**Background**

We sell home-care aids through pharmacies and clinics. People with a weak but supple left hand after a stroke need daily finger training at home, without a therapist. We want a pneumatic hand rehabilitation glove with a table controller. We buy 30,000 sets a year and renegotiate the price every year.

**Goals**

- Move all five digits between straight and 75° of bend, at 30°/s.
- Help each digit to hold 0.05 kg, such as its share of a light ball.
- Let the user leave any digit out of the exercise.
- Let the user do everything with the other hand, with no push or pull above 25 N. Pressing the controls must not tip the controller.
- Last one year at two 20-minute sessions a day.

**Constraints**

- Adult left hands, 170 to 190 mm from wrist to middle fingertip.
- Glove: 200 g at most on the hand.
- Controller, without its leads: 140 x 90 x 55 mm at most.
- The hand must be free to move 0.8 m from the controller.
- Supply: an ordinary 5 V, 2 A USB adapter; 5 W at most in use.
- Air pressure: never above 100 kPa, even if the control fails.
- When power is lost or switched off, no trapped air may hold any digit.
- Works cost: €15 a set, without the adapter. Bought items should be common catalogue types, so that they can be quoted again each year.

The maker is a general producer of small household and care goods. It has plastics moulding, cutting and sewing, printing, painting, electronics assembly and hand assembly, and regular suppliers of metal parts, springs, rubber, motors, fittings and packaging.

# The design

## What a finger asks for

From knuckle to tip, the cloth on the middle finger is about 126 mm long. Holding 0.05 kg there takes 0.05 x 9.81 x 0.126 = 0.06 N m. The hand must also be opened, so the drive has to work both ways.

One session is 1,200 s. A full stroke of about 105° at 30°/s takes 3.5 s, so a cycle takes 7 s. That gives 170 cycles a session and about 125,000 a year.

## One air supply for five digits

| Choice | Taken | Rejected, and why |
|---|---|---|
| Opening the hand | Suction in the same bellows | Pressure with a return spring: a spring as strong as suction (0.09 N m) leaves 0.14 - 0.09 = 0.05 N m for closing, less than the ball needs |
| Leaving a digit out | Five hand-turned stopcocks on the glove | Five solenoid valves there: 5 x 15 = 75 g on the hand, and even one of them at 1.1 W lifts the 4.5 W of pump and air valves over the 5 W limit |
| Air to the hand | One hose and a manifold | Five hoses, each over 0.8 m long, dragging on a weak hand |
| Controller layout | Pump and valves side by side | Pump above the 14 mm valves: 46 + 14 = 60 mm, over the 55 mm limit |

The cost aim also favours stopcocks, and one pump without a pressure sensor. The pump's current rises with pressure, so it serves as the strength signal.

## A bellows above a strip

Each bellows lies on the back of its digit, above a sewn TPU strip. Pressure lengthens the bellows and the digit curls; suction shortens it and the digit straightens. The wearer's joints are the hinges.

The ribs are 17.5 mm across and the roots between them 10 mm. Midway through the 0.3 mm wall, the mean diameter is 13.45 mm and the effective area 142 mm². The lever from the bellows' axis to the middle of the strip is 13 - 0.75 = 12.25 mm.

- **Closing at +80 kPa:** 142 x 0.08 = 11.4 N, or 0.14 N m.
- **Opening at -50 kPa:** 142 x 0.05 = 7.1 N, or 0.09 N m.

The ribs' own stiffness takes an estimated 3 N at a fist and 2 N at a straight finger. That leaves about 0.10 N m to close and 0.06 N m to open.

A longer lever gives more torque but needs more stroke. The thumb is the hardest case: its range of 102° takes 1.78 x 12.25 = 22 mm from only 64 mm of ribs.

Clips every 20 mm hold the bellows to the strip, so that it bends the digit instead of bowing away. One clip serves all 27 places. A root pad carries the thrust back across the knuckle to the root block. Its thinnest section is the half-lap at the strip, 12 x 0.75 mm: 11.4 / 9 = 1.3 MPa, before needle holes.

## Cloth that fits more than one hand

The body wraps round the hand, open along the palm, and a hook-faced wrist flap closes it. The palm of a weak hand can be laid in rather than pushed in. Each sleeve covers the digit's back and sides, and a pocket holds the digit's outer part, which still has to be slid in.

## Air that leaves when power goes

Two three-way valves connect the pump's outlet or inlet to the glove. Without current both shut their glove side, which would trap the pressure. A third valve, of the same type, therefore stands before the hose and opens it to the room when current stops.

That valve can't reach a digit whose stopcock is shut, and a plain plug would trap the air there. The plug therefore has a flat, 1.2 mm deep, opposite its stop lug, and a slot from the flat down between its legs. From about 20° of turn, before the supply shuts, the flat opens the digit's side to the room. Between about 20° and 40° the supply can leak out too, so a handle mustn't be left there.

## Materials and processes at 30,000 a year

| Pieces | Material | Process | What it asks of the shape |
|---|---|---|---|
| Body, flap, strap | Laminate | Steel-rule die, sewn | Flat blanks |
| Sleeves, pockets | Stretch laminate | Drawn over a last, trimmed | Open shells |
| Bellows | LDPE | Blow moulding | Even 0.3 mm wall; the blow neck becomes the inlet |
| Strips, root pads | TPU | Injection moulding | Pockets that strip off their cores |
| Clips, inlet barbs, hose plug, air port | Acetal | Injection moulding | Parting through the axis or middle |
| Root blocks, anchors, manifold, case, keys | ABS | Injection moulding | Draft; shut-offs leaning 4° at the manifold's hooks |
| Stopcock barrel and plug | PP and HDPE | Injection moulding | Taper fit, each held to ±0.04 mm |
| Face | Smoked acrylic | Laser cutting | Flat, 1 mm |

A moulded rubber bellows loses. Its core would have to come out from behind 17.5 mm ribs through a 6.6 mm inlet.

## Bought parts and wiring

- One 370-size diaphragm pump: 5 V, 2.3 W, 2.5 L/min, +80 and -50 kPa.
- Three 5 V, 1.1 W valves.
- Silicone tube: 6 x 3 mm for the glove and hose, 5 x 3 mm inside the case.
- Switches, barrel socket, keyed lead plugs, O-ring, screws and feet, all catalogue types.

The pump runs with two valves on: 2.3 + 2 x 1.1 = 4.5 W. Pump and valve leads have loops long enough for the top to be tilted open. The power key cuts the drive supply through its own latch, without the microcontroller.

## Assembly and service

1. Sew strip and root pad to the open sleeve, then add the pocket.
2. Sew the glove together, then button in root blocks, clips and anchors.
3. Press the barb into each bellows and snap the bellows in sideways. A leaking one comes out the same way.
4. Weld the distributor, fit it in the manifold, push on the tubes and snap in the stopcock plugs.
5. Fit pump, valves and air port in the shell, plumb them, and close the case with four screws.

The hose plug goes straight in and clicks.

## Check against the brief

| Target | Verdict |
|---|---|
| Straight to 75° | To be tested. It needs 1.31 x 12.25 = 16 mm of growth; the layout allows 86° to 94° |
| 30°/s | To be tested. Movement alone takes under 1 mL/s a digit against 42 mL/s of free flow, but filling all five bellows to pressure takes most of the air; the time for it has to be worked out from the pump's flow under pressure, which is below the free flow |
| 0.05 kg a digit | To be tested; about 0.10 N m against 0.06 N m |
| Leave out any digit | Met, by five stopcocks |
| One hand, 25 N | To be tested. The hose plug takes an estimated 10 N in and 19 N out, and the light case must be braced for both. The thumb's stopcock hangs on its tubes, so one hand must both hold and turn it. If one hand can't manage, the controller needs a holder and that stopcock a seat on the glove body. Sliding weak digits into the pockets has to be tried as well. The bought power plugs must be measured too |
| No tipping | Met; the keys lie within the feet's outline: from the case's middle their edges reach 46 mm endways and 22.5 mm sideways, the feet's soles 48 and 23 mm |
| One year | To be tested over 125,000 cycles on bellows, pump, valves and the half-lap with its needle holes |
| Hands of 170 to 190 mm | To be tested. Cuff to middle fingertip is about 220 mm of cloth, so the cuff reaches 30 to 50 mm up the forearm |
| Glove 200 g | To be tested by weighing; estimate 170 g |
| Controller size | Met: 120 x 74 x 46 mm against 140 x 90 x 55 mm |
| 0.8 m freedom | Met: 1 m hose |
| 5 V, 5 W | To be tested. Started at full voltage, the pump would take 5 x 1.3 = 6.5 W for a moment. The microcontroller therefore starts it at half voltage, where it takes 1.3 / 2 = 0.65 A, and raises the voltage only while the current stays within 0.65 A; the valves are switched on after that. The start then takes at most 5 x 0.65 = 3.3 W. Whether the pump then always starts, and what delay this adds to a stroke, must be tested. To be tested when running, too; 0.5 W is left for board and display |
| 100 kPa | **Missed.** The pump's rated stall, 80 kPa, is the only limit, and a held fist that is forced open squeezes its air beyond that. A relief valve that stays shut at 80 kPa and passes the pump's whole flow below 100 kPa must be added before release, on the hose's side of the pressure valve; its type, room and price have to be worked out |
| No trapped air | Met: the third valve empties every digit whose stopcock is open, and the plug's flat every digit whose stopcock is shut. A digit left out hangs loose and can't be held open by air, so the other hand has to keep a loose thumb clear of a closing fist. That hazard stays open: the buyer must be asked whether users can do this, or the glove needs a rest that holds the thumb aside |
| €15 | Not costed; parts, sewing and assembly have to be priced before release, the relief valve included. Stopcocks, a single pump, no pressure sensor and the shared clip serve it |
| Common bought types | Met by the parts chosen; the relief valve has still to be found among such types |

The model doesn't yet include the relief valve required before release.

Other trade-offs:

- The stopcock handles span 23.5 mm at a 15.5 mm pitch, so neighbours can't both lie right across. They shut from about 40°, which leaves room to turn them side by side.
- The bellows' mould is curved like the relaxed hand. The parison must be laid along the cavity, or the wall thins. First articles need a wall and leak check.
- About 0.06 N m of opening torque suits a supple hand, not a strongly clenched one.

design.py (build123d, millimetres) builds the pieces and their assembly, and ends with product, the parts list, where each made piece names the folder of its shop programs. Its other words: bodies: what moves as one, the first standing still; joins: how the copies of a body hold; joints: a tree, each at 0 in the pose drawn; after: joints that move first; holds_by: the pair that keeps a setting, or hand, or load; flexible: thin and springy; stops: copies that meet at the end of a range; cables: drawn only; order: each copy with the way it comes from, and how far; show: about six seconds of the product at work; stands: false if it is held, hung or bolted down; mounted: what a wall, door or bench holds; tube: a soft hose that may be pinched shut; flexes: a piece that bends as the hinge; slings: cloth or cord fast to two bodies; yearly: how many are made in a year; spec: the ratings, loads, sizes and flows of such a product; drives: what moves each axis; tools: tool points with their payload; tolerances: datums, sizes and fits that matter, by piece. Part 1 of 3:

FILE: design.py
"""Pneumatic hand rehabilitation glove for a left hand, with its table controller."""

import math
from functools import cache
from types import SimpleNamespace

from build123d import *


def pose(x, y, z, yaw=0, pitch=0, roll=0):
    return Pos(x, y, z) * Rot(0, 0, yaw) * Rot(pitch, 0, 0) * Rot(0, roll, 0)


# ---------------------------------------------------------------- sizes: glove
GLOVE = Pos(-162, -64, 85)  # under the knuckles of the wearer's hand
DRAFT, SHUT_OFF = 1, 4  # the second where steel shuts on steel

# A digit's frame lies on the bellows' axis in the root block: y to the fingertip, z away from the hand.
PITCH, NECK_L = 20, 7.2
NECK_D = 10
SECTION = PITCH - NECK_L
RIBS, CREST_D, ROOT_R = 4, 17.5, 0.3
BELLOWS_WALL = 0.3
CREST_R = 2 * BELLOWS_WALL  # it leaves a round inside the crest, which flexes at every stroke
COLLAR_D, COLLAR_END, COLLAR_CONE = 12, -0.6, 1.2  # a collar behind the first neck takes the pull of suction
TIP_NECK_D, TIP_MOUTH, KNOB_D, TIP_L = 8, 6.8, 9.6, 3.3  # and so does a knob beyond the slimmer last neck
INLET_D, INLET_L = 7.2, 6.1  # the blow neck is the inlet; it is trimmed square to the parison, and its slant leads the barb in
INLET_BORE = INLET_D - 2 * BELLOWS_WALL
INLET_GRIP, INLET_BAND, SHANK_BAND = 0.5, 0.25, 0.06  # on the diameter: the barb stretches the inlet, which is drawn as blown, by 0.19 to 0.81
ROOT_BEND = 9
BENDS = {  # degrees by which each ribbed section is bent on the relaxed hand
    "Finger": (ROOT_BEND, 20, 7, 8, 8, 7, 7),
    "Little": (ROOT_BEND, 8, 10, 10, 8, 8),
    "Thumb": (ROOT_BEND, 11, 9, 12, 10),
}
DIGITS = {  # kind, root, then extension and flexion from the straight digit
    "index": ("Finger", pose(13, 0.5, 28, -3.5, 11.5, 2), (-15, 90)),
    "middle": ("Finger", pose(-14, 8, 27, 2.5, 11.5, -8), (-17, 94)),
    "ring": ("Finger", pose(-35, 0.5, 15, 13, 10, -25), (-16, 89)),
    "little": ("Little", pose(-48, -12, -3.5, 23.5, -2.5, -47), (-17, 89)),
    "thumb": ("Thumb", pose(56, -11.5, -8, -15, 1.5, 49), (-16, 86)),
}
KNUCKLE_FAN = 0.05  # the wearer's knuckles guide the fingers, and are far more nearly parallel than the bellows on them
LEVER = 13  # from the bellows' axis down to the cloth
STRIP_W, STRIP_T, STRIP_PAST = 17, 1.5, 0.4
PAD_RIM, PAD_H, POCKET_FLOOR, POCKET_PLAY = (1.5, 1.3), 2.9, 0.7, 0.1
CLIP_W, CLIP_L, CLIP_TOP, MOUTH = 13, 7, 6.8, 8.4
PAD_L = CLIP_L + 2 * PAD_RIM[1]
TOE, TOE_H, TOE_LEAD = 0.5, 1.1, 0.55  # a toe on each side of a foot buttons into its pad
CLIP_KEY = (3, 1.2, 0.8)  # place, width and height of the rib in a pocket that lets a clip in one way round only
CLIP_FOOT, SILL = POCKET_FLOOR - LEVER, PAD_H - LEVER + 0.2
BLOCK_W, BLOCK_TOP, BLOCK_BACK, BLOCK_END, BLOCK_BAR = 14, 9, -11.5, 2.4, 1.8
BLOCK_L, BLOCK_Y = CLIP_L / 2 - BLOCK_BACK, (CLIP_L / 2 + BLOCK_BACK) / 2
SEAT = Pos(0, -1.9, 0)  # root block and inlet stand back from the first ribs
JAW_T, JAW_ROOT, SLIT = 1.3, -5, 1  # the two jaws that spring over the inlet's stem
JAW_GAP, JAW_GAP_L = 3.5, 4.5  # a round-ended gap parts them behind the stem, so that they bend over their whole length
HEEL_Y, TONGUE_W, LAP_L = -17, 12, 3.5  # the root pad's sewing heel, and its tongue, which is half-lapped with the strip
ANCHOR_W, ANCHOR_TOP, ANCHOR_NOSE, ANCHOR_R, ANCHOR_WALL = 11.5, 6.3, 6.5, 6.5, 1.3  # a round hood, lower and narrower than the ribs

TUBE_D, TUBE_BORE, TUBE_SWEEP = 6, 3, 1.15  # the sweep spreads a tube's bend away from its barbs, to R 10 or more
BARB_D, BARB_CREST, BARB_L, SHORT_BARB, AIR_BORE = 3.8, 4.4, 7.5, 6, 1.8  # for 6 x 3 tube
STEM_D, STEM_MOUTH, FLANGE_D, FLANGE_T, BARB_NOSE = 5, 4.3, 7.5, 1, 1
INLET_SHOULDER = BLOCK_BACK - 0.1 - FLANGE_T

BARREL_D, BARREL_LOW, BARREL_TOP = 9.5, -5.4, 5.5
PLUG_D, PLUG_TAPER, PLUG_BEAD, PLUG_END = 6, 1, 6.5, -7
PLUG_GRIP, COCK_BAND = 0.1, 0.04  # on the diameter: the soft plug is 0.02 to 0.18 tight in its barrel
SEAL_BAND = (-1.9, 2.3)  # the plug is tight only here; below it is slit into four legs
VENT_FLAT = 1.85  # from the plug's axis to the flat that faces the digit's side when the supply is shut
TANG_L, TANG_W, TANG_T, TANG_Z = 13.5, 5, 1.6, -4.2  # under the rear barb; between two ribs of the manifold it takes the handle's torque
HUB_D, HUB_TOP, WING_SPAN, WING_W, WING_H = 9, 11, 23.5, 3.4, 3.6
LUG_H, LUG_W, COCK_TURN = 3, 2.6, 90  # quarter-turn stop under the hub
COCK_PITCH, COCK_FAN, COCK_AHEAD = 15.5, 5.5, 5.3
SHUT = {"index": 0, "middle": 0, "ring": 74, "little": 74, "thumb": 90}  # how far each handle is turned

MANIFOLD = pose(-12, -53.5, 1.5, 3.5, 4.5, -26.5)  # middle of its lower front edge
BOX_W, BOX_L, BOX_H, BOX_R, BOX_WALL = 56, 30, 13, 8, 1.5
AIR_Z = 7
LABEL_T, LABEL_BORDER, SIDE_LABEL = 0.3, 1.5, (19, 7, 1)
LABEL_INSET = LABEL_BORDER + 0.2
HOOK_X, HOOK_Y, HOOK_W, HOOK_T, HOOK_BARB, HOOK_LEDGE = 15, -8, 4, 1.2, 0.6, 11
GUIDE_Y, GUIDE_L, GUIDE_H, GUIDE_PLAY = -5.2, 7, 2, 0.2  # the ribs beside each barrel's tang
SEWING_HOLES = [(x, y) for x in (-1.8, 1.8) for y in (-4, -11)]
CHANNEL_Y, CHANNEL_L, CHANNEL_W, CHANNEL_H, CHANNEL_WALL = -19.5, 51.4, 6.4, 9.2, 1.2
CHANNEL_R = CHANNEL_WALL / 2  # inside; the outside corners have one wall more
DIRECTOR_H, DIRECTOR_W = 0.4, 0.6  # the lid's energy director, drawn whole, as before the weld melts it into the channel's rim
HOSE_X, THUMB_X = -18, 11
FRONT_PORTS = [(1.5 - k) * COCK_PITCH for k in range(4)]
FRONT_COCKS = [pose(x, COCK_AHEAD, AIR_Z, roll=COCK_FAN * x / COCK_PITCH) for x in FRONT_PORTS]
COCKS = {**{name: MANIFOLD * place for name, place in zip(DIGITS, FRONT_COCKS)}, "thumb": pose(45.5, -53, -9, -14, 1, 38)}

# Body, flap and strap are die-cut flat and sewn. The body is a wrap, open along the palm, which the wrist flap closes.
CLOTH, LAMINATE, TAPE = 2, 1.5, 0.8
HAND_Z, HAND_L = -22, 70  # the hand's axis, and the way along it from the wrist to the knuckles
HAND = [  # the wrap's facets: angle from straight up, distance from the axis at wrist and knuckles, radius to the next
    (-180, 28, 22.5, 11), (-134, 37, 43, 11), (-92, 34.5, 48, 14), (-53, 23, 38.8, 22), (-29, 23.8, 35.6, 18), (-6, 24.5, 36.3, 20),
    (12, 25.5, 38, 11.5), (47, 27, 39, 12), (85, 39, 53.5, 11), (133, 40, 48, 13), (180, 28, 22.5, 0)]
CUFF_Y, BINDING_W, PALM_GAP, PALM_Y = -73, 6, 10, -32
WING_EDGES = ({0: -27, 1: -17}, {8: -8, 9: -21})  # the front edge at each roll beside the little finger and the thumb
SEAM_FACETS = {"little": 3, "ring": 4, "middle": 5, "index": 6, "thumb": 7}  # where each sleeve is butted to the body
THUMB_LOBE = [(-26, 14, 2), (-17, 27, 2), (-9, 28, 1)]  # the body's edge between strap and thumb, in the thumb's frame
FLAP_Y, FLAP_SIZE = -51, (46, 28, 4)
# A sleeve is one panel over the digit's back and sides, with a pocket for the fingertip; behind the pocket it is open to the palm.
# Inside sizes. start: along the bellows; halves: to left and right; edges: their depths at each neck behind the pocket; seam: its depth at the pocket's mouth and at the tip;
# thick: the digit at each neck in the pocket; tip: its length beyond the last neck; taper: by what share it narrows; sway: how far the pocket hangs to the right, per mm of depth
SLEEVES = {name: SimpleNamespace(**sizes) for name, sizes in {
    "index": dict(start=9, halves=(10, 13.5), edges=((1, 8), (2.5, 8), (5, 8), (6, 7)), seam=(6, 3), thick=(17, 16, 14, 10.5), tip=13, taper=0, sway=0.5),
    "middle": dict(start=5, halves=(8.5, 13.5), edges=((2, 1), (4, 3), (6, 5.5), (6.5, 6.5)), seam=(6.5, 3), thick=(17, 16, 14, 10.5), tip=12, taper=0, sway=0.3),
    "ring": dict(start=9, halves=(8.5, 8.5), edges=((2, 2), (4, 4), (6, 6), (6.5, 6.5)), seam=(6.5, 3), thick=(16, 15, 13, 10), tip=11, taper=0, sway=0),
    "little": dict(start=9, halves=(8.5, 7.5), edges=((2, 2), (4, 4), (6, 6)), seam=(6.5, 3), thick=(15, 14, 12.5, 9.5), tip=10, taper=0, sway=0),
    "thumb": dict(start=9, halves=(11.5, 10), edges=((5, 2), (6, 4.5)), seam=(7, 2.5), thick=(18, 20, 18, 11), tip=14, taper=0.3, sway=0),
}.items()}
FULLNESS, TAPER_L = 3, 24  # the power by which a section falls away from its crown; the length over which a tip narrows
POCKET_LAP = 1  # a pocket's rim laps over its sleeve's edge
SIDES = (-1, 1)
STRAP = pose(21, -48, 4, -13.5, 1, 47)  # its free end, on the back of the hand
STRAP_W, STRAP_END_W, STRAP_WAIST, STRAP_SWAY = 30, 22, 13, 3
STRAP_RUN, STRAP_R, STRAP_TURN = 60, 11, 150  # the turn round the thumb's web
STRAP_FOOT = [(7, -42), (7, -58), (20, -58), (20, -38)]  # its other end crosses the palm and is sewn inside the far wing
PATCH_W, PATCH_L, PATCH_Y, PATCH_T, PATCH_R = 17, 19, 21.5, 1, 2
THREAD_D, STITCH, ZIGZAG_W, OVERLOCK_W = 0.5, 2.5, 3.5, 2

# ----------------------------------------------------------- sizes: controller
CASE_L, CASE_W, CASE_R, CASE_TOP, WALL = 120, 74, 21, 46, 2
SHELL_INSET, SHELL_DRAFT, SHELL_EDGE = 1.5, 1.5, 7
FOOT_D, FOOT_H = 10, 2
FEET = [(x, y) for x in (-34, 44) for y in (-19, 19)]  # one pair stands beyond the keys
FLOOR = FOOT_H + WALL
SKIRT_Z, DECK_Z, SHELL_TOP = 39, 41.5, 42.5
RIM_W, RIM_LAND, FACE_T = 4.4, 2.6, 1
FACE_Z = DECK_Z + WALL
KEY_X, KEY_PITCH, KEY_D, KEY_FLANGE, KEY_PROUD, KEY_TRAVEL, KEY_PLAY = 41, 17.5, 10, 12, 0.9, 0.25, 0.4
KEY_TOP, FACE_HOLE, FACE_INSET = WALL + FACE_T + KEY_PROUD, KEY_D + 1.2, RIM_W + 0.3
KEYS = {"mode": KEY_PITCH, "power": 0, "strength": -KEY_PITCH}
HOSE_RIBS, HOSE_RIB_D, HOSE_GRIP_D, HOSE_GRIP_L = 6, 9.5, 7.4, 14
CASE_SCREWS = [(-46, 22.5), (-46, -22.5), (49.5, 10), (49.5, -10)]
PILLAR_D, WELL_D, PILLAR_TOP, BOSS_D, RIB = 9, 6, 34, 6, 1.2
VENTS, VENT_X, VENT_PITCH, VENT_SIZE = 5, -14, 4, (1.6, 18)
BOARD_X, BOARD_W, BOARD_R, BOARD_Z, BOARD_T = (-25, 45.5), 63, 6, 35, 1.6
BOARD_SCREWS = [(-19, 25), (-19, -25), (31, 10), (31, -10)]
BOARD_TOP = BOARD_Z + BOARD_T
SWITCH_W, SWITCH_H, PLUNGER_D, PLUNGER_H = 6, 3.4, 3.5, 4.3
DIGIT_X, DIGIT_Y, DIGIT_H, DIGIT_W, SEGMENT_W, CELL_WALL = -2, 7.5, 24, 9, 2.2, 1.1
JACK_X, JACK_FACE, JACK_SIZE, PORT_Z = 1, 32.5, (9, 14.4, 11), BOARD_Z - 6.5  # for a 5.5 x 2.1 barrel plug
JACK_PINS = [(JACK_X, JACK_FACE - 13.7, 0), (JACK_X, JACK_FACE - 7.7, 0), (JACK_X + 4.7, JACK_FACE - 10.7, 90)]
SOCKET_X, SOCKET_PITCH, SOCKET_SIZE = 32, 2, (7.6, 5.9, 4.8)  # JST PH, side entry
BUZZER_PINS = [(-14, 19.5), (-9, 19.5)]  # it hangs under the board, over the vents
SOCKETS = {"pump": -3.5, "vent valve": 3.5, "pressure valve": 17.5, "suction valve": 25}
PUMP_X, PUMP_Y, PUMP_Z = -22, -18.5, 18.8
HEAD_D, HEAD_L, MOTOR_D, MOTOR_L, PUMP_PORT, TERMINAL = 27, 27, 24.4, 31, 5, 8
NIPPLE_L, LINE_D = 6, 5
FOAM_X, FOAM_L, FOAM_T, FOAM_BORE, CRADLES = 7, 27, 1.5, 23.4, (12, 29)
VALVES = {"vent": (0, 1.3), "pressure": (16, 13.6), "suction": (16, 25.9)}
VALVE_Z, VALVE_SIZE, VALVE_HEAD, VALVE_PORT = 15, (20, 12, 14), 6, 3.2
# A valve's upper nipple is its common way. With current it is joined to the lower, switched nipple; without, to the vent in the valve's tail, and the lower one is shut
COMMON, SWITCHED = VALVE_PORT, -VALVE_PORT
VALVE_TOP = VALVE_Z + VALVE_SIZE[2] / 2
CLAMP_X, CLAMP_L, CLAMP_T, CLAMP_SCREWS = 28, 18, 1.5, [(27.5, 1.3), (33.5, 1.3)]
CLAMP_TONGUE = (11, 9)  # over the vent valve
PORT_X, PORT_L, PORT_D, PORT_BORE, PORT_FLANGE, SADDLE_X, SADDLE_T = -51.2, 10.4, 9, 6.6, 14, -45.5, 1.6
PORT_FLANGE_T, SADDLE_W, SADDLE_TOP, CHEEK_L = 1.2, 18, PORT_Z + 4, 7
FLANGE_XS = [SADDLE_X - PORT_X + side * (SADDLE_T / 2 + 0.2) + min(side, 0) * PORT_FLANGE_T for side in (-1, 1)]
HOSE_PLUG_X, SPIGOT_L, RING_X, HOSE_BARB_L = SHELL_INSET - CASE_L / 2, 14, 10.5, 10
# The plug is pushed straight in. Two arms spring from the port's front flange, 1 mm clear of its body, and their barbs drop behind the plug's bead
BEAD_D, BEAD_X, BEAD_LAND, CATCH = 8.2, 5.1, 0.5, 0.45  # the barbs bear 6 mm from the arms' roots: 1.8% of strain, 5 N each
ARM_W, ARM_T, ARM_GAP, LEAD_ANGLE, HOLD_ANGLE = 4, 1, 1, 30, 50  # 10 N to push in and 19 N to pull out, against 3 N from the air
COIL, COIL_R, COIL_PITCH = (-150, -200), 45, 7  # the hose's spare length
RING_ID, RING_T = 4, 1.5
WYE, WYE_ARM, WYE_ANGLE = Pos(-21, (VALVES["pressure"][1] + VALVES["suction"][1]) / 2, VALVE_Z + SWITCHED), 6, 25
POWER_PLUG_Y, POWER_PLUG_D, POWER_PLUG_L, RELIEF_L, LEAD_D = CASE_W / 2 - SHELL_INSET, 11.5, 24, 12, 4.2
USB = pose(122, 28, 4, yaw=-128)


# --------------------------------------------------------------------- helpers
def point(place, x=0, y=0, z=0):
    return (place * Pos(x, y, z)).position


def way(place, x=0, y=0, z=0):
    return point(place, x, y, z) - place.position


def along(neck, bend, s):
    """The frame s mm into the ribbed section that follows this neck."""
    radius = SECTION / math.radians(bend)
    return neck * Pos(0, NECK_L / 2, -radius) * Rot(-bend * s / SECTION, 0, 0) * Pos(0, 0, radius)


@cache
def necks(kind):
    """The frames of the root block, each clip and the tip anchor."""
    frames = [Location()]
    for bend in BENDS[kind]:
        frames.append(along(frames[-1], bend, SECTION) * Pos(0, NECK_L / 2, 0))
    return frames


def turned(points, axis=Axis.Y):
    """A body of revolution from (radius, distance along the axis) points."""
    flat = {Axis.X: lambda r, s: (s, r, 0), Axis.Y: lambda r, s: (r, s, 0), Axis.Z: lambda r, s: (r, 0, s)}[axis]
    return Solid.revolve(Face(Wire.make_polygon([flat(*p) for p in points])), 360, axis)


def barb(start, sense=1, length=BARB_L, shank=BARB_D, crest=BARB_CREST):
    """The outline of a hose barb, from its shoulder to its tip."""
    return [(r / 2, start + sense * s) for r, s in ((shank, 0), (shank, length - 3.5), (crest, length - 3.2), (shank - 0.1, length))]


def post(d, z0, z1, draft=DRAFT):
    """A round boss or core pin, d across at z1 and growing toward z0."""
    return turned([(0, z0), (d / 2 + abs(z1 - z0) * math.tan(math.radians(draft)), z0), (d / 2, z1), (0, z1)], Axis.Z)


def rib(x, y, length, width, z0, z1, draft=0.5):
    """A drafted block, length by width at z1 and growing toward z0."""
    grow = 2 * abs(z1 - z0) * math.tan(math.radians(draft))
    ends = [Wire.make_rect(length + g, width + g).moved(Pos(x, y, z)) for g, z in ((grow, z0), (0, z1))]
    return Solid.make_loft(ends, ruled=True)


# --------------------------------------------------------------------- actuator
def chord(kind):
    """A bellows' own frame: y runs from its root to its tip."""
    tip = necks(kind)[-1].position
    return Rot(round(math.degrees(math.atan2(tip.Z, tip.Y))), 0, 0)


def rib_rounds(next_neck, wall):
    """The roots and crests of one section: place along it, radius to the round's centre, its own radius (negative in a root), and the slopes of its flanks; with a wall, those inside."""
    crest = (CREST_D / 2 - CREST_R, CREST_R - wall)
    root, last = ((d / 2 + ROOT_R, -ROOT_R - wall) for d in (NECK_D, next_neck))
    rounds = [(k * SECTION / RIBS / 2, *(crest if k % 2 else root)) for k in range(2 * RIBS)] + [(SECTION, *last)]
    slopes = [math.atan2(b[0] - a[0], b[1] - a[1]) - math.acos((a[2] - b[2]) / math.dist(a[:2], b[:2])) for a, b in zip(rounds, rounds[1:])]
    return [(*row, *flanks) for row, flanks in zip(rounds, zip([0, *slopes], [*slopes, 0]))]


def bellows_body(kind, wall=0.0):
    """The bellows' outside, or with a wall the air inside it: V ribs, whose straight flanks meet in small rounds."""
    frames, shoulder = [chord(kind).inverse() * f for f in necks(kind)], CLIP_L / 2 - BLOCK_END - 0.1 - 0.7 * wall
    hoop = lambda place, r, y: Edge.make_circle(r, Plane.XZ).moved(place * Pos(0, y, 0))
    collar = COLLAR_END + 0.6 * wall
    root = ((-2 * INLET_L - wall, INLET_D), (collar - COLLAR_CONE, INLET_D), (collar, COLLAR_D), (shoulder - 0.6, COLLAR_D), (shoulder, NECK_D))
    skin, runs = [], [[hoop(frames[0] * SEAT, d / 2 - wall, y) for y, d in root]]
    for neck, bend in zip(frames, BENDS[kind]):
        for s, centre, radius, before, after in rib_rounds(TIP_NECK_D if neck is frames[-2] else NECK_D, wall):
            place = along(neck, bend, s)
            arc = [(centre + radius * math.cos(a), radius * math.sin(a)) for a in (before, (before + after) / 2, after)]
            skin.append(Face.revolve(Edge.make_three_point_arc(*arc), 360, Axis.Y).moved(place))
            runs[-1].append(hoop(place, *arc[0]))
            runs.append([hoop(place, *arc[-1])])
    tip = ((-shoulder, TIP_NECK_D), (0.5 - shoulder, KNOB_D), (0.5 - wall / 3, KNOB_D), (TIP_L - 1 - wall / 2, TIP_NECK_D - 0.6), (TIP_L - wall, KNOB_D / 2))
    runs[-1] += [hoop(frames[-1], d / 2 - wall, y) for y, d in tip]
    skin += [Face.make_surface_from_curves(a, b) for run in runs for a, b in zip(run, run[1:])]
    return Solid(Shell([*skin, Face(Wire([runs[0][0]])), Face(Wire([runs[-1][-1]]))])).fix()


def neck_trim(kind):
    """What is cut off a bellows' blow neck."""
    return Pos(0, point(chord(kind).inverse() * SEAT, y=-INLET_L).Y - PITCH, 0) * Solid.make_box(2 * PITCH, PITCH, 2 * PITCH, Plane((-PITCH, 0, -PITCH)))


def bellows(kind):
    with BuildPart() as part:
        add(bellows_body(kind), clean=False)
        add(bellows_body(kind, BELLOWS_WALL), mode=Mode.SUBTRACT, clean=False)
        add(neck_trim(kind), mode=Mode.SUBTRACT, clean=False)
    return part.part


def make_finger_bellows():
    return bellows("Finger")


def make_little_bellows():
    return bellows("Little")


def make_thumb_bellows():
    return bellows("Thumb")


def keyhole(d, mouth, throat=4.5):
    """A seat for a neck, open toward +x, with a lead-in beyond its throat."""
    with BuildSketch(Plane.XZ) as seat:
        Circle(d / 2)
        Polygon((0, -mouth / 2), (throat, -mouth / 2), (8, -mouth / 2 - 0.8), (8, mouth / 2 + 0.8), (throat, mouth / 2), (0, mouth / 2), align=None)
    return seat.sketch


def mirrored(half):
    return [*half, *((-x, z) for x, z in half[::-1])]


def toes(width):
    """The sole of a clip, anchor or root block from the end, chamfered to find its pocket."""
    tip = width / 2 + TOE
    return mirrored([(tip - TOE_LEAD, CLIP_FOOT), (tip, CLIP_FOOT + TOE_LEAD), (tip, CLIP_FOOT + TOE_H)])


def prism(outline, length, y=0):
    """An outline of (x, z) points, drawn out along y."""
    return Solid.extrude(Face(Wire.make_polygon([(x, y - length / 2, z) for x, z in outline])), (0, length, 0))


def make_clip():
    x, width, height = CLIP_KEY
    with BuildPart() as part:
        with BuildSketch(Plane.XZ) as side:
            with Locations((0, CLIP_FOOT + TOE_LEAD)):
                Rectangle(CLIP_W, CLIP_TOP - CLIP_FOOT - TOE_LEAD, align=(Align.CENTER, Align.MIN))
            fillet(side.vertices().group_by(Axis.Y)[-1], 0.8)
            Polygon(*toes(CLIP_W), align=None)
            with Locations((0, (CLIP_FOOT - NECK_D / 2) / 2)):
                RectangleRounded(CLIP_W - 4, 3.2, 0.8, mode=Mode.SUBTRACT)
            with Locations((x, CLIP_FOOT)):
                Rectangle(width + 0.3, 2 * (height + 0.1), mode=Mode.SUBTRACT)
            add(Plane.XZ.to_local_coords(keyhole(NECK_D, MOUTH).face()), mode=Mode.SUBTRACT)
        extrude(amount=CLIP_L / 2, both=True, taper=0.6)
        with Locations(*(Pos(0, side * CLIP_L / 2, CLIP_TOP) * Rot(45, 0, 0) for side in (1, -1))):  # broken top edges
            Box(2 * CLIP_W, 1.3, 1.3, mode=Mode.SUBTRACT)
    return part.part


def jaw_slits(length):
    """The slits above and below the stem's seat and the gap behind it, from the middle of the root block backward."""
    with BuildSketch(Plane.XZ.offset(-BLOCK_Y)) as slits:
        SlotOverall(2 * JAW_GAP_L, JAW_GAP)
        with Locations(*((JAW_ROOT, side * (STEM_D / 2 + JAW_T + SLIT / 2)) for side in SIDES)):
            SlotOverall(BLOCK_W, SLIT, align=(Align.MIN, Align.CENTER))
    return [Solid.extrude(face, (0, -length, 0)) for face in slits.sketch.faces()]


def make_root_block():
    """A frame with a window right through; its foot buttons into the root pad."""
    with BuildPart() as part:
        with BuildSketch(Plane.YZ):
            with Locations((BLOCK_Y, (BLOCK_TOP + CLIP_FOOT) / 2)):
                RectangleRounded(BLOCK_L, BLOCK_TOP - CLIP_FOOT, 1.5)
            with Locations((BLOCK_Y, (BLOCK_TOP - BLOCK_BAR + SILL) / 2)):
                RectangleRounded(BLOCK_L - 2 * BLOCK_END, BLOCK_TOP - BLOCK_BAR - SILL, 1, mode=Mode.SUBTRACT)
        extrude(amount=BLOCK_W / 2, both=True, taper=0.6)
        add(prism([(x, z + 0.1) for x, z in toes(BLOCK_W)], BLOCK_L - 3, BLOCK_Y))
        extrude(keyhole(NECK_D, MOUTH), amount=CLIP_L, dir=(0, 1, 0), mode=Mode.SUBTRACT)
        extrude(keyhole(STEM_D, STEM_MOUTH), amount=BLOCK_L, dir=(0, -1, 0), mode=Mode.SUBTRACT)
        add(jaw_slits(BLOCK_L), mode=Mode.SUBTRACT)
    return part.part


def anchor_side():
    """The tip anchor from the side: a rear wall, and a hood that curves down from its top to the foot."""
    back, floor = -CLIP_L / 2, CLIP_FOOT + ANCHOR_WALL + 0.3
    with BuildSketch(Plane.YZ) as side:
        Polygon((back, CLIP_FOOT), (-back, CLIP_FOOT), (-back, SILL), (ANCHOR_NOSE, SILL + 1.5), (ANCHOR_NOSE, ANCHOR_TOP), (back, ANCHOR_TOP), align=None)
        fillet(side.vertices().group_by(Axis.Y)[-1].sort_by(Axis.X)[-1], ANCHOR_R)
        fillet(side.vertices().group_by(Axis.Y)[-1].sort_by(Axis.X)[0], 1.2)
    rear, toe, nose, roof = back + BLOCK_END, -back - ANCHOR_WALL, ANCHOR_NOSE - ANCHOR_WALL, ANCHOR_TOP - ANCHOR_WALL
    with BuildSketch(Plane.YZ) as window:
        Polygon((rear, floor), (toe, floor), (toe, SILL + 0.6), (nose, SILL + 2.1), (nose, roof), (rear, roof), align=None)
        fillet(window.vertices().group_by(Axis.Y)[-1].sort_by(Axis.X)[-1], ANCHOR_R - ANCHOR_WALL)
        fillet(window.vertices().group_by(Axis.Y)[0], 0.6)
    return side.sketch.face() - window.sketch.face()


def anchor_seat(length):
    return extrude(keyhole(TIP_NECK_D, TIP_MOUTH, 3), amount=length, dir=(0, -1, 0))


def make_tip_anchor():
    side, seat = anchor_side(), anchor_seat(CLIP_L)
    with BuildPart() as part:
        extrude(side, amount=ANCHOR_W / 2, both=True, taper=0.6)
        add(prism([(x, z + 0.1) for x, z in toes(ANCHOR_W)], CLIP_L - 0.4))
        add(seat, mode=Mode.SUBTRACT)
    return part.part


def make_inlet_barb():
    """Its shank seals in the bellows' inlet, its ridge springs out in the collar, and its stem snaps into the root block's rear wall."""
    shank, ridge, inside = (INLET_BORE + INLET_GRIP) / 2, COLLAR_END - COLLAR_CONE + 0.4, BLOCK_BACK + BLOCK_END + 0.2
    outside = [(shank - 0.5, BARB_NOSE), (shank + 0.1, ridge + 0.4), (shank + 0.1, ridge), (shank, ridge - 0.1), (shank, inside), (STEM_D / 2, inside)]
    outside += [(STEM_D / 2, INLET_SHOULDER + FLANGE_T), (FLANGE_D / 2, INLET_SHOULDER + FLANGE_T), (FLANGE_D / 2, INLET_SHOULDER), *barb(INLET_SHOULDER, -1, SHORT_BARB)]
    with BuildPart() as part:
        add(turned([*outside, (0, INLET_SHOULDER - SHORT_BARB), (0, BARB_NOSE)]))
        add(inlet_pins(), mode=Mode.SUBTRACT)
    return part.part


def inlet_pins():
    meet = BLOCK_BACK + 1
    cup = [(0, 12), (2.2, 12), (1.9, meet + 3), (AIR_BORE / 2 - 0.05, meet + 1.5), (AIR_BORE / 2 - 0.05, meet), (0, meet)]
    return [turned(cup), air_pin(meet, -35)]


def pad(width, length):
    """The rim round a foot of this size."""
    with BuildPart() as part:
        with Locations((0, 0, CLIP_FOOT)):
            Box(width + 2 * PAD_RIM[0], length + 2 * PAD_RIM[1], PAD_H - POCKET_FLOOR, align=(Align.CENTER, Align.CENTER, Align.MIN))
        fillet(part.edges().filter_by(Axis.Z), 1.2)
        fillet(part.edges().group_by(Axis.Z)[-1], 0.6)
    return part.part


def pocket(width, length):
    """The room for a foot in its pad: a groove for each toe, and a flared mouth."""
    wall, lip, top = width / 2, CLIP_FOOT + TOE_H + 0.1, PAD_H - LEVER
    return prism(mirrored([(wall + TOE, CLIP_FOOT), (wall + TOE, lip), (wall, lip), (wall, top - 0.4), (wall + TOE, top + 0.1)]), length + POCKET_PLAY)


def strip_seat(kind):
    """A strip's own frame is that of its middle pad."""
    frames = necks(kind)
    return frames[(len(frames) + 1) // 2]


def strip_line(kind, z, past=0.0):
    """The line at height z along a strip, as a list of edges."""
    home = strip_seat(kind).inverse()
    frames, edges = [home * f for f in necks(kind)[1:]], []
    for k, neck in enumerate(frames):
        last = k == len(frames) - 1
        start, end = (-PAD_L / 2 - past if k == 0 else -NECK_L / 2), (PAD_L / 2 + past if last else NECK_L / 2)
        edges.append(Edge.make_line(point(neck, 0, start, z), point(neck, 0, end, z)))
        if not last:
            edges.append(Edge.make_three_point_arc(*(point(along(neck, BENDS[kind][k + 1], s), z=z) for s in (0, SECTION / 2, SECTION))))
    return edges


def lap(width):
    """The lower half of the lap between strip and root pad, in the first clip's frame."""
    return prism(mirrored([(width / 2, -LEVER), (width / 2, STRIP_T / 2 - LEVER)]), LAP_L, -(PAD_L + LAP_L) / 2 - STRIP_PAST)


def side_face(under, over):
    return Face(Wire([*under, Edge.make_line(under[-1] @ 1, over[-1] @ 1), *over, Edge.make_line(over[0] @ 0, under[0] @ 0)]))


def strip(kind):
    """The base strip, with a pad and a pocket for each clip and for the tip anchor. It is stitched across between the pads."""
    side = side_face(*(strip_line(kind, z, STRIP_PAST) for z in (-LEVER, STRIP_T - LEVER)))
    pads, (x, width, height) = [strip_seat(kind).inverse() * f for f in necks(kind)[1:]], CLIP_KEY
    seats = [(places, pad(foot, CLIP_L), pocket(foot, CLIP_L)) for places, foot in ((pads[:-1], CLIP_W), (pads[-1:], ANCHOR_W))]
    with BuildPart() as part:
        extrude(side, amount=STRIP_W / 2, both=True)
        add(lap(TONGUE_W).moved(pads[0]))
        for places, rim, room in seats:
            with Locations(*places):
                add(rim)
                add(room, mode=Mode.SUBTRACT)
        with Locations(*(place * Pos(x, 0, CLIP_FOOT) for place in pads[:-1])):
            Box(width, CLIP_L + POCKET_PLAY, height, align=(Align.CENTER, Align.CENTER, Align.MIN))
    return part.part


def tongue_line(z, past=0.0):
    """The line at height z along a root pad, from its heel to the strip."""
    knee = NECK_L / 2 + (SECTION / math.radians(ROOT_BEND) + z) * math.tan(math.radians(ROOT_BEND / 2))
    return Wire.make_polygon([(0, HEEL_Y - past, z), (0, knee, z), point(necks("Finger")[1], 0, past - PAD_L / 2 - STRIP_PAST, z)], close=False).edges()


def make_root_pad():
    """It holds the root block. Its tongue is stitched through the lap to the strip, so that thrust and pull return across the knuckle without loading the cloth."""
    side, rim, room = side_face(tongue_line(-LEVER), tongue_line(STRIP_T - LEVER)), pad(BLOCK_W, BLOCK_L), pocket(BLOCK_W, BLOCK_L)
    with BuildPart() as part:
        extrude(side, amount=TONGUE_W / 2, both=True)
        with BuildSketch(Plane.XY.offset(-LEVER)) as sole:
            with Locations((0, HEEL_Y)):
                Rectangle(BLOCK_W + 2 * PAD_RIM[0], point(SEAT, y=CLIP_L / 2 + PAD_RIM[1]).Y - HEEL_Y, align=(Align.CENTER, Align.MIN))
            fillet(sole.vertices(), 1.2)
        extrude(amount=STRIP_T)
        with Locations(SEAT * Pos(0, BLOCK_Y, 0)):
            add(rim)
            add(room, mode=Mode.SUBTRACT)
        add(lap(STRIP_W).moved(necks("Finger")[1]), mode=Mode.SUBTRACT)
    return part.part


def make_finger_strip():
    return strip("Finger")


def make_little_strip():
    return strip("Little")


def make_thumb_strip():
    return strip("Thumb")


# ------------------------------------------------------------------------ cloth
class Panel:
    """Cloth that is cut flat and laid over a chain of facets, with a roll from each to the next.

    A facet is a frame in the middle of the cloth, z outward; a roll of negative radius turns outward.
    A corner of the outline is (facet, point, radius), anticlockwise from outside."""

    def __init__(self, facets, radii, corners, thickness):
        self.base, self.thickness, self.flats, self.rolls = facets[0], thickness, [facets[0].inverse()], []
        for a, b, radius in zip(facets, facets[1:], radii):
            up, then = way(a, z=1), way(b, z=1)
            angle, across = math.copysign(math.radians(up.get_angle(then)), radius), (then.cross(up) * radius).normalized()
            ahead, back = up.cross(across), radius * math.tan(angle / 2)
            crease = a.position + ahead * ((b.position - a.position).dot(then) / ahead.dot(then))
            start, end = (Plane(crease, across, normal).location * Pos(0, side * back, 0) for normal, side in ((up, -1), (then, 1)))
            self.rolls.append(SimpleNamespace(start=start, flat=self.flats[-1] * start, radius=radius, length=radius * angle))
            self.flats.append(self.rolls[-1].flat * Pos(0, radius * angle, 0) * end.inverse())
        self.outline = [(spot.X, spot.Y, radius) for k, corner, radius in corners for spot in [point(self.flats[k], *corner)]]
        self.blank = Face(Wire.make_polygon([(x, y, 0) for x, y, _ in self.outline]))
        for x, y, radius in self.outline:
            if radius:
                self.blank = self.blank.fillet_2d(radius, [self.blank.vertices().sort_by_distance((x, y, 0))[0]])

    def rolled(self, roll, s):
        """The frame s mm into a roll."""
        return roll.start * Pos(0, 0, -roll.radius) * Rot(-math.degrees(s / roll.radius), 0, 0) * Pos(0, 0, roll.radius)

    def span(self, roll, s):
        """Where the blank begins and ends across a roll, s mm into it."""
        across = roll.flat * Pos(0, s, 0)
        crossings = [point(across.inverse(), *spot).X for edge in self.blank.edges() for spot in edge.find_intersection_points(Axis(across.position, way(across, x=1)))]
        return min(crossings), max(crossings)

    def lay(self, flat, z):
        """Where a point of the blank comes to lie, z above the middle of the cloth."""
        for place, roll in zip(self.flats, self.rolls):
            x, s, _ = point(roll.flat.inverse(), *flat)
            if s < roll.length:
                return point(place.inverse(), flat.X, flat.Y, z) if s < 0 else point(self.rolled(roll, s), x, 0, z)
        return point(self.flats[-1].inverse(), flat.X, flat.Y, z)

    def solids(self):
        half, rest, parts = self.thickness / 2, self.blank, []
        laid = lambda face, place: Solid.extrude(face.moved(Pos(0, 0, -half)), (0, 0, self.thickness)).moved(place.inverse())
        cut = lambda face, roll, s, keep: face.split(Plane(point(roll.flat, y=s), z_dir=way(roll.flat, y=1)), keep)
        for place, roll in zip(self.flats, self.rolls):
            count = max(4, math.ceil(roll.length))
            stations = [(self.rolled(roll, s), *self.span(roll, s)) for s in (roll.length * k / count for k in range(count + 1))]
            parts.append(laid(cut(rest, roll, 0, Keep.BOTTOM), place))
            parts.append(Solid.make_loft([Wire.make_polygon([point(at, x, 0, z) for x, z in ((a, -half), (b, -half), (b, half), (a, half))]) for at, a, b in stations]))
            rest = cut(rest, roll, roll.length, Keep.TOP)
        return [*parts, laid(rest, self.flats[-1])]


def cloth(panel):
    with BuildPart() as part:
        add(panel.solids())
    return part.part


def spine(name, s):
    """The frame on the inside of a sleeve's crown, s mm along its bellows."""
    kind = DIGITS[name][0]
    k = min(max(int(s // PITCH), 0), len(BENDS[kind]) - 1)
    rest = s - k * PITCH - NECK_L / 2
    bent = min(max(rest, 0), SECTION)
    return along(necks(kind)[k], BENDS[kind][k], bent) * Pos(0, rest - bent, -LEVER - LAMINATE)


def sleeve_marks(name):
    """How far along a digit its pocket begins, its crown starts to fall, and its tip lies."""
    last = len(BENDS[DIGITS[name][0]]) * PITCH
    return len(SLEEVES[name].edges) * PITCH, last, last + SLEEVES[name].tip


def line_frame(a, b):
    """A frame at b in a digit's middle plane, whose y comes from a."""
    return Pos(b) * Rot(math.degrees(math.atan2(b.Z - a.Z, b.Y - a.Y)), 0, 0)


@cache
def seam_frame(name):
    """At the tip, in the plane of the pocket's seam."""
    mouth, _, tip = sleeve_marks(name)
    return line_frame(*(point(spine(name, s), z=-depth) for s, depth in zip((mouth, tip), SLEEVES[name].seam)))


@cache
def sleeve_frame(name):
    """A sleeve's own frame: at the tip, with all its edges above z = 0."""
    sleeve = SLEEVES[name]
    return line_frame(point(spine(name, sleeve.start), z=-max(sleeve.edges[0]) - 1), seam_frame(name).position)


def seam_depth(name, s):
    frame = seam_frame(name).inverse() * spine(name, s)
    return frame.position.Z / way(frame, z=1).Z


def eased(values, place):
    """A smooth curve through values that stand one apart."""
    k = min(max(math.floor(place), 0), len(values) - 2)
    ends = [2 * values[0] - values[1], *values, 2 * values[-1] - values[-2]]
    (a, b, c, d), u = ends[k:k + 4], place - k
    return b + u * (c - a + u * (2 * a - 5 * b + 4 * c - d + u * (3 * (b - c) + d - a))) / 2


@cache
def sleeve_section(name, s):
    """The frame of a sleeve's crown."""
    (mouth, last, tip), sleeve = sleeve_marks(name), SLEEVES[name]
    rows = [*sleeve.edges, *([seam_depth(name, at)] * 2 for at in (mouth, mouth + PITCH))]
    drops = [eased(side, s / PITCH) for side in zip(*rows)] if s < mouth else [seam_depth(name, min(s, tip))] * 2
    fall, narrow = sleeve.seam[1] * (max(s - last, 0) / sleeve.tip) ** 2, 1 - sleeve.taper * max(1 - (tip - s) / TAPER_L, 0) ** 2
    return spine(name, s) * Pos(0, 0, -fall), [half * narrow for half in sleeve.halves], drops


def on_sleeve(name, s, u):
    """A point of a sleeve's inside; u runs from -1 at its left edge to 1 at its right."""
    crown, halves, drops = sleeve_section(name, s)
    return point(crown, u * halves[u > 0], 0, -drops[u > 0] * abs(u) ** FULLNESS)


def on_pocket(name, s, u):
    """A point of a pocket's inside, in its own frame: the sleeve's section over again, on the palm's side of the seam."""
    (mouth, last, _), sleeve = sleeve_marks(name), SLEEVES[name]
    x, y, z = point(seam_frame(name).inverse(), *on_sleeve(name, s, u))
    z *= eased(sleeve.thick, (min(s, last) - mouth) / PITCH) / seam_depth(name, min(s, last)) - 1
    return Vector(-x - sleeve.sway * z, y, z)


def last_face(name, spot, start):
    """The face of a digit's last, which runs past the cloth's edges all round."""
    _, last, tip = sleeve_marks(name)
    stations = [*range(start, last, 5), *(last + k * (tip - last) / 4 for k in range(6))]
    sections = [[spot(s, k / 6) for k in range(-8, 9)] for s in stations]
    face = Shell.make_loft([Wire([Edge.make_spline(row, parameters=range(len(row)))]) for row in sections]).face()
    return face if face.normal_at().Z > 0 else -face


def sleeve_last(name):
    """The face over which a sleeve is stretched, and two corners of the box to which it is trimmed."""
    home, sleeve = sleeve_frame(name).inverse(), SLEEVES[name]
    face = last_face(name, lambda s, u: point(home, *on_sleeve(name, s, u)), -5)
    return face, (-sleeve.halves[0], point(home * spine(name, sleeve.start)).Y, 0), (sleeve.halves[1], PITCH, 2 * PITCH)


def pocket_seat(name):
    """A pocket's own frame has its hollow side down."""
    return seam_frame(name) * Pos(0, 0, POCKET_LAP) * Rot(0, 180, 0)


def pocket_last(name):
    mouth = sleeve_marks(name)[0]
    face = last_face(name, lambda s, u: on_pocket(name, s, u), mouth - 5)
    return face, (-PITCH, on_pocket(name, mouth, 0).Y, 0), (PITCH, PITCH, PITCH)


def stretched(face, low, high):
    with BuildPart() as part:
        add(Solid.thicken(face, LAMINATE))
        add(Solid.make_box(*(Vector(high) - Vector(low)), Plane(low)), mode=Mode.INTERSECT)
    return part.part


def make_index_sleeve():
    return stretched(*sleeve_last("index"))


def make_index_pocket():
    return stretched(*pocket_last("index"))


def make_middle_sleeve():
    return stretched(*sleeve_last("middle"))


def make_middle_pocket():
    return stretched(*pocket_last("middle"))


def make_ring_sleeve():
    return stretched(*sleeve_last("ring"))


def make_ring_pocket():
    return stretched(*pocket_last("ring"))


def make_little_sleeve():
    return stretched(*sleeve_last("little"))


def make_little_pocket():
    return stretched(*pocket_last("little"))


def make_thumb_sleeve():
    return stretched(*sleeve_last("thumb"))


def make_thumb_pocket():
    return stretched(*pocket_last("thumb"))


def hand_facet(k, grow=0.0):
    """A facet of the wrap's outside, or one parallel to it: x runs round the hand, y toward the fingers."""
    angle, wrist, knuckles, _ = HAND[k]
    return Pos(0, 0, HAND_Z) * Rot(0, angle, 0) * Pos(0, 0, knuckles) * Rot(math.degrees(math.atan2(knuckles - wrist, HAND_L)), 0, 0) * Pos(0, 0, grow)


def on_hand(k, x, y, radius=0):
    """A corner on a facet, so far across it and so far along the hand."""
    facet = hand_facet(k)
    return k, point(facet, x, y / way(facet, y=1).Y), radius


def on_roll(k, y, radius=15):
    """A corner in the roll that follows a facet."""
    return k, Plane(hand_facet(k)).intersect(Plane(hand_facet(k + 1))).intersect(Plane.XZ.offset(-y)), radius


def hand_edge(y):
    """Corners at one distance along the hand, from the palm's gap over the little finger's edge, the back and the thumb."""
    last = len(HAND) - 1
    return [on_hand(0, PALM_GAP / 2, y), *(on_roll(k, y) for k in range(last)), on_hand(last, -PALM_GAP / 2, y)]


def wrap(corners, thickness):
    return Panel([hand_facet(k, -CLOTH / 2) for k in range(len(HAND))], [radius - CLOTH / 2 for *_, radius in HAND], corners, thickness)


@cache
def body_panel():
    front = []
    for name, k in SEAM_FACETS.items():
        (left, right), start = SLEEVES[name].halves, SLEEVES[name].start
        spots = [*THUMB_LOBE, (-TONGUE_W / 2, start, 1)] if name == "thumb" else [(1 - left, start, 2)]
        front += [(k, point(DIGITS[name][1], x, y, -LEVER), radius) for x, y, radius in (*spots, (right - 1, start, 2))]
    far, near = ([on_roll(k, y) for k, y in wing.items()] for wing in WING_EDGES)
    front = [on_hand(0, PALM_GAP / 2, PALM_Y, 5), *far, *front, *near, on_hand(len(HAND) - 1, -PALM_GAP / 2, PALM_Y, 5)]
    return wrap([*hand_edge(CUFF_Y), *front[::-1]], CLOTH)


def make_glove_body():
    return cloth(body_panel())


@cache
def cuff_panel(start, end, thickness):
    return wrap([*hand_edge(CUFF_Y + start), *hand_edge(CUFF_Y + end)[::-1]], thickness)


def make_cuff_binding():
    """Tape folded over the body's wrist edge, from one side of the palm's gap to the other."""
    with BuildPart() as part:
        add(cuff_panel(-TAPE, BINDING_W, CLOTH + 2 * TAPE).solids())
        add(cuff_panel(0, 2 * BINDING_W, CLOTH).solids(), mode=Mode.SUBTRACT)
    return part.part


def make_wrist_flap():
    """Sewn on at the little finger's side; it is drawn across the palm's gap, and its hooked face grips the body's pile."""
    return pad_of(*FLAP_SIZE, CLOTH)


@cache
def strap_panel():
    back = STRAP * Pos(0, 0, -CLOTH / 2)
    tail = back * Pos(0, STRAP_RUN, -STRAP_R) * Rot(-STRAP_TURN, 0, 0) * Pos(0, 0, STRAP_R)
    edge = [(0, STRAP_END_W, 0, 4), (0, STRAP_W, 12, 15), (0, STRAP_W, STRAP_RUN - 9, 15), (STRAP_SWAY, STRAP_WAIST, STRAP_RUN + 18, 30)]
    right, left = ([(0, point(back, x + side * width / 2, y), radius) for x, width, y, radius in edge] for side in (1, -1))
    foot = [(2, on_hand(0, x, y)[1], 2) for x, y in STRAP_FOOT]
    return Panel([back, tail, hand_facet(0, -1.5 * CLOTH)], [STRAP_R, 2 * CLOTH], [*right, *foot, *left[::-1]], CLOTH)


def make_web_strap():
    return cloth(strap_panel())


def pad_of(length, width, radius, thick):
    with BuildPart() as part:
        with BuildSketch():
            RectangleRounded(length, width, radius)
        extrude(amount=thick)
    return part.part


def make_hook_patch():
    return pad_of(PATCH_W, PATCH_L, PATCH_R, PATCH_T)


# -------------------------------------------------------- stopcocks and manifold
def plug_radius(z):
    return PLUG_D / 2 + z * math.tan(math.radians(PLUG_TAPER))


def air_pin(tip, root):
    """A drafted core pin along y."""
    r = AIR_BORE / 2 - 0.05
    return turned([(0, tip), (r, tip), (r + abs(root - tip) * math.tan(math.radians(0.6)), root), (0, root)])


def barrel_bore():
    taper = [(plug_radius(z), z) for z in (BARREL_LOW, BARREL_TOP - 0.3)]
    return turned([(0, BARREL_LOW), *taper, (plug_radius(BARREL_TOP) + 0.3, BARREL_TOP), (0, BARREL_TOP)], Axis.Z)


def lug_room():
    """The quarter in which the plug's lug runs."""
    return Solid.make_box(BARREL_D, BARREL_D, LUG_H + 1).moved(Pos(-LUG_W / 2, LUG_W / 2 - BARREL_D, BARREL_TOP - LUG_H - 0.2))


def make_stopcock_barrel():
    r = BARREL_D / 2
    with BuildPart() as part:
        add(turned([(0, BARREL_LOW), (r - 0.1, BARREL_LOW), (r, 0), (r - 0.1, BARREL_TOP), (0, BARREL_TOP)], Axis.Z))
        for sense in (1, -1):
            add(turned([(0, 0), (BARB_D / 2, 0), *barb(sense * r, sense, SHORT_BARB)[1:], (0, sense * (r + SHORT_BARB))]))
        with Locations((0, -TANG_L / 2, TANG_Z)):
            Box(TANG_W, TANG_L, TANG_T)
        chamfer(part.edges().filter_by(Axis.Z).group_by(Axis.Y)[0], 0.6)
        add(barrel_bore(), mode=Mode.SUBTRACT)
        add([air_pin(0, sense * (r + SHORT_BARB)) for sense in (1, -1)], mode=Mode.SUBTRACT)
        add(lug_room(), mode=Mode.SUBTRACT)
    return part.part


def plug_pins():
    """Cores: the hollow in the hub, the hollow and slits between the legs, the cross hole, and the flat and slot that let a shut digit's air out between the legs."""
    low, high = SEAL_BAND
    top = turned([(0, high), (1.5, high), (1.6, 6), (2.5, 6.6), (2.6, HUB_TOP), (2.6, 25), (0, 25)], Axis.Z)
    legs = post(3.8, -20, low).fuse(rib(0, 0, HUB_D, 1.1, -20, low), rib(0, 0, 1.1, HUB_D, -20, low))
    flat = rib(0, 0, AIR_BORE, 2 * PLUG_D, -PLUG_D, -VENT_FLAT).moved(Rot(0, 90, 0))
    slot = rib(-PLUG_D / 2, 0, 2, 1, low - 0.5, 0)
    return [top, legs, air_pin(-PLUG_D, 25), flat, slot]


def make_stopcock_plug():
    """A greased taper plug; the wings lie along its cross hole."""
    under, neck = BARREL_TOP + 0.1, BARREL_LOW - 0.1
    low, high = SEAL_BAND
    taper = ((neck, -0.03), (low - 0.6, -0.03), (low, PLUG_GRIP / 2), (high, PLUG_GRIP / 2), (high + 0.4, -0.03), (under, -0.03))
    outline = [(0, PLUG_END), (PLUG_D / 2 - 0.25, PLUG_END), (PLUG_BEAD / 2, neck - 0.5), (PLUG_BEAD / 2, neck), *((plug_radius(z) + over, z) for z, over in taper)]
    with BuildPart() as part:
        add(turned([*outline, (HUB_D / 2, under), (HUB_D / 2, HUB_TOP - 0.6), (HUB_D / 2 - 0.6, HUB_TOP), (0, HUB_TOP)], Axis.Z))
        with BuildPart() as wings:
            with BuildSketch(Plane.XY.offset(HUB_TOP - WING_H)):
                SlotOverall(WING_SPAN, WING_W, rotation=90)
            extrude(amount=WING_H - 0.1)
            fillet(wings.edges().filter_by(Axis.Z, reverse=True), 0.7)
        with Locations((0, 0, BARREL_TOP - LUG_H)):
            Box(BARREL_D / 2 - 0.1, LUG_W, LUG_H + 0.5, align=(Align.MIN, Align.CENTER, Align.MIN))
        add(plug_pins(), mode=Mode.SUBTRACT)
    return part.part


def box_radii(inset):
    return BOX_R - inset, max(1.5 - inset, 0.6)


def box_plan(inset, z):
    """The manifold case from above: square at the front, rounded toward the wrist."""
    with BuildSketch(Plane.XY.offset(z)) as plan:
        with Locations((0, -BOX_L / 2)):
            Rectangle(BOX_W - 2 * inset, BOX_L - 2 * inset)
        for end, radius in zip((0, -1), box_radii(inset)):
            fillet(plan.vertices().group_by(Axis.Y)[end], radius)
    return plan.sketch


def tube_notch(x, y):
    """A slot for a tube in the cover's wall, which widens downward."""
    r, lean = TUBE_D / 2 + 0.4, math.radians(SHUT_OFF)
    side = [((r + (AIR_Z + 1) * math.sin(lean)) / math.cos(lean), -AIR_Z - 1), (r * math.cos(lean), r * math.sin(lean))]
    with BuildPart() as notch:
        with BuildSketch(Plane.XZ.offset(-y)):
            with Locations((x, AIR_Z)):
                Circle(r)
                Polygon(*mirrored(side), align=None)
        extrude(amount=4, both=True)
        add(rib(x, y, 4 * r, 4, -1, BOX_H, SHUT_OFF), mode=Mode.INTERSECT)
    return notch.part

def tube_notches():
    return [tube_notch(x, -1) for x in FRONT_PORTS] + [tube_notch(x, 1 - BOX_L) for x in (HOSE_X, THUMB_X)]


def box_room():
    with BuildPart() as room:
        extrude(box_plan(BOX_WALL - 0.3, BOX_WALL), amount=BOX_H - 2 * BOX_WALL - LABEL_T, taper=0.6)
    return room.part


def hook_openings():
    """The slot and the ledge for each of the base's hooks; the label covers them."""
    slot = rib(HOOK_X - 0.3, HOOK_Y, HOOK_T + HOOK_BARB + 0.2, HOOK_W + 0.4, BOX_H + 1, HOOK_LEDGE - 1.3)
    ledge = rib(HOOK_X + 0.2, HOOK_Y, HOOK_T + 2 * HOOK_BARB + 0.8, HOOK_W + 0.6, BOX_H + 1, HOOK_LEDGE)
    return [slot, ledge, slot.mirror(Plane.YZ), ledge.mirror(Plane.YZ)]


def make_manifold_cover():
    with BuildPart() as part:
        extrude(box_plan(0, BOX_WALL), amount=BOX_H - BOX_WALL, taper=0.6)
        fillet(part.edges().group_by(Axis.Z)[-1], 0.6)
        add(box_room(), mode=Mode.SUBTRACT)
        add([rib(side * HOOK_X, HOOK_Y, 6, HOOK_W + 3, BOX_H - 1, HOOK_LEDGE - 1.3) for side in (1, -1)])
        extrude(box_plan(LABEL_BORDER, BOX_H - LABEL_T), amount=1, mode=Mode.SUBTRACT)
        add(hook_openings(), mode=Mode.SUBTRACT)
        add(tube_notches(), mode=Mode.SUBTRACT)
    return part.part


def hook_flanks():
    """A hook's flanks lean, and its window's with them, so that the mould's halves shut on a slope."""
    return rib(HOOK_X, HOOK_Y, BOX_L / 2, HOOK_W - 0.4, -1, BOX_H, SHUT_OFF)


def hook_windows():
    """The room under each barb, which the mould reaches through the base."""
    top, face, across = HOOK_LEDGE + 0.2, HOOK_X + HOOK_T / 2, 2 * HOOK_BARB
    window = rib(face, HOOK_Y, 2 * across, 2 * HOOK_W, -1, top, SHUT_OFF) & rib(face + HOOK_W, HOOK_Y, 2 * HOOK_W, 3 * HOOK_W, -1, top) & hook_flanks()
    return [window, window.mirror(Plane.YZ)]


def make_manifold_base():
    back, face, top = HOOK_X - HOOK_T / 2, HOOK_X + HOOK_T / 2, BOX_H - LABEL_T - 0.1
    with BuildPart() as part:
        extrude(box_plan(0, 0), amount=BOX_WALL)
        side = [(back - 0.15, 1), (face + HOOK_BARB, 1), (face + HOOK_BARB, HOOK_LEDGE + 0.6), (face - 0.2, top), (back, top)]
        with BuildPart(mode=Mode.PRIVATE) as hook:
            with BuildSketch(Plane.XZ.offset(-HOOK_Y)):
                Polygon(*side, align=None)
            extrude(amount=HOOK_W, both=True)
            add(hook_flanks(), mode=Mode.INTERSECT)
        add([hook.part, hook.part.mirror(Plane.YZ)])
        add(hook_windows(), mode=Mode.SUBTRACT)
        add([rib(0, CHANNEL_Y + side * (CHANNEL_W + RIB + 0.2) / 2, 9, RIB, 1, BOX_WALL + 2.5) for side in (1, -1)])
        tangs = [point(place, z=TANG_Z).X for place in FRONT_COCKS]
        add([rib(x + side * ((TANG_W + RIB) / 2 + GUIDE_PLAY), GUIDE_Y, RIB, GUIDE_L, 1, BOX_WALL + GUIDE_H) for x in tangs for side in (1, -1)])
        with Locations(*SEWING_HOLES):
            Hole(1)
    return part.part


def make_top_label():
    with BuildPart() as part:
        extrude(box_plan(LABEL_INSET, 0), amount=LABEL_T)
    return part.part


def make_side_label():
    return pad_of(*SIDE_LABEL, LABEL_T)


def distributor_ports():
    """Each barb of the distributor: x, the way it points, and its length."""
    reach = BOX_L + CHANNEL_Y - CHANNEL_W / 2 + 5
    return [(x, 1, BARB_L) for x in FRONT_PORTS] + [(x, -1, reach) for x in (HOSE_X, THUMB_X)]


def channel_room():
    room = rib(0, CHANNEL_Y, CHANNEL_L - 2 * CHANNEL_WALL - 0.2, CHANNEL_W - 2 * CHANNEL_WALL - 0.2, BOX_H, BOX_WALL + CHANNEL_WALL, 0.6)
    return room.fillet(CHANNEL_R, room.edges() - room.edges().group_by(Axis.Z)[-1])


def make_distributor():
    """One inlet and five outlets on a channel, which a welded lid shuts."""
    with BuildPart() as part:
        with BuildSketch(Plane.XY.offset(AIR_Z)):
            with Locations((0, CHANNEL_Y)):
                RectangleRounded(CHANNEL_L, CHANNEL_W, CHANNEL_R + CHANNEL_WALL)
        plan = extrude(amount=BOX_WALL + CHANNEL_H - AIR_Z - CHANNEL_WALL, taper=0.6).faces().sort_by(Axis.Z)[0]
        extrude(plan, amount=AIR_Z - BOX_WALL, taper=0.6)
        fillet(part.edges().group_by(Axis.Z)[0], CHANNEL_R + CHANNEL_WALL - 0.2)
        for x, sense, length in distributor_ports():
            wall = CHANNEL_Y + sense * CHANNEL_W / 2
            with Locations((x, 0, AIR_Z)):
                add(turned([(0, CHANNEL_Y), (BARB_D / 2, CHANNEL_Y), *barb(wall, sense, length)[1:], (0, wall + sense * length)]))
                add(air_pin(CHANNEL_Y, wall + sense * length), mode=Mode.SUBTRACT)
        add(channel_room(), mode=Mode.SUBTRACT)
    return part.part


def make_distributor_lid():
    """A spigot locates it in the channel, and a ridge all round is melted into the rim."""
    def outline(inset, z):
        with BuildSketch(Plane.XY.offset(z)) as plan:
            RectangleRounded(CHANNEL_L - 2 * inset, CHANNEL_W - 2 * inset, CHANNEL_R + CHANNEL_WALL - inset)
        return plan.sketch

    with BuildPart() as part:
        for side, mode in ((-1, Mode.ADD), (1, Mode.SUBTRACT)):
            loft([outline((CHANNEL_WALL + side * w) / 2, z) for w, z in ((DIRECTOR_W, 0), (0.1, -DIRECTOR_H))], ruled=True, mode=mode)
        extrude(outline(0.05, 0), amount=CHANNEL_WALL)
        extrude(outline(CHANNEL_WALL + 0.1, 0), amount=0.8 + DIRECTOR_H, dir=(0, 0, -1), taper=0.5)
    return part.part


# ------------------------------------------------------------------------ tubes
def tube(start, end, via=(), d=TUBE_D, bore=TUBE_BORE, shank=BARB_D, grips=(BARB_L, BARB_L), swell=0.9):
    """Soft tube from one barb's shoulder to another's, each a (point, direction of the barb); it swells where it is pushed on."""
    (a, u), (b, v) = start, end
    free = Edge.make_spline([a + u * grips[0], *map(Vector, via), b + v * grips[1]], [u * TUBE_SWEEP, -v * TUBE_SWEEP], scale=False)
    length = grips[0] + free.length + grips[1]
    count, side, skins = round(length / 3), Plane(a, z_dir=u).x_dir, ([], [])
    for k in range(count + 1):
        s = length * k / count
        past = min(s - grips[0], length - s - grips[1])
        if past > 0:
            spot, heading = (f((s - grips[0]) / free.length) for f in (free.position_at, free.tangent_at))
        else:
            spot, heading = (a + u * s, u) if s < length / 2 else (b + v * (length - s), -v)
        side = (side - heading * side.dot(heading)).normalized()
        stretch, across = min(max(0.6 - past / 5, 0), 1), Plane(spot, side, heading)
        skins[1].append(Wire.make_circle((bore + (shank - bore) * stretch) / 2, across))
        skins[0].append(Wire.make_circle((d + swell * stretch) / 2, across))
    outside, inside = (Solid.make_loft(rings).faces().sort_by(SortBy.AREA)[-1] for rings in skins)
    rims = [[Wire([skin.edges().filter_by(lambda e: e.is_closed).sort_by_distance(spot)[0]]) for skin in (outside, inside)] for spot in (a, b)]
    with BuildPart() as part:
        add(Solid(Shell([outside, inside, *(Face(rim, [hole]) for rim, hole in rims)])).fix())
    return part.part


def mouth(place, y, sense=1):
    return point(place, y=y), way(place, y=sense)


def branch_tube(name):
    return tube(mouth(COCKS[name], BARREL_D / 2), mouth(DIGITS[name][1] * SEAT, INLET_SHOULDER, -1), grips=(SHORT_BARB, SHORT_BARB))
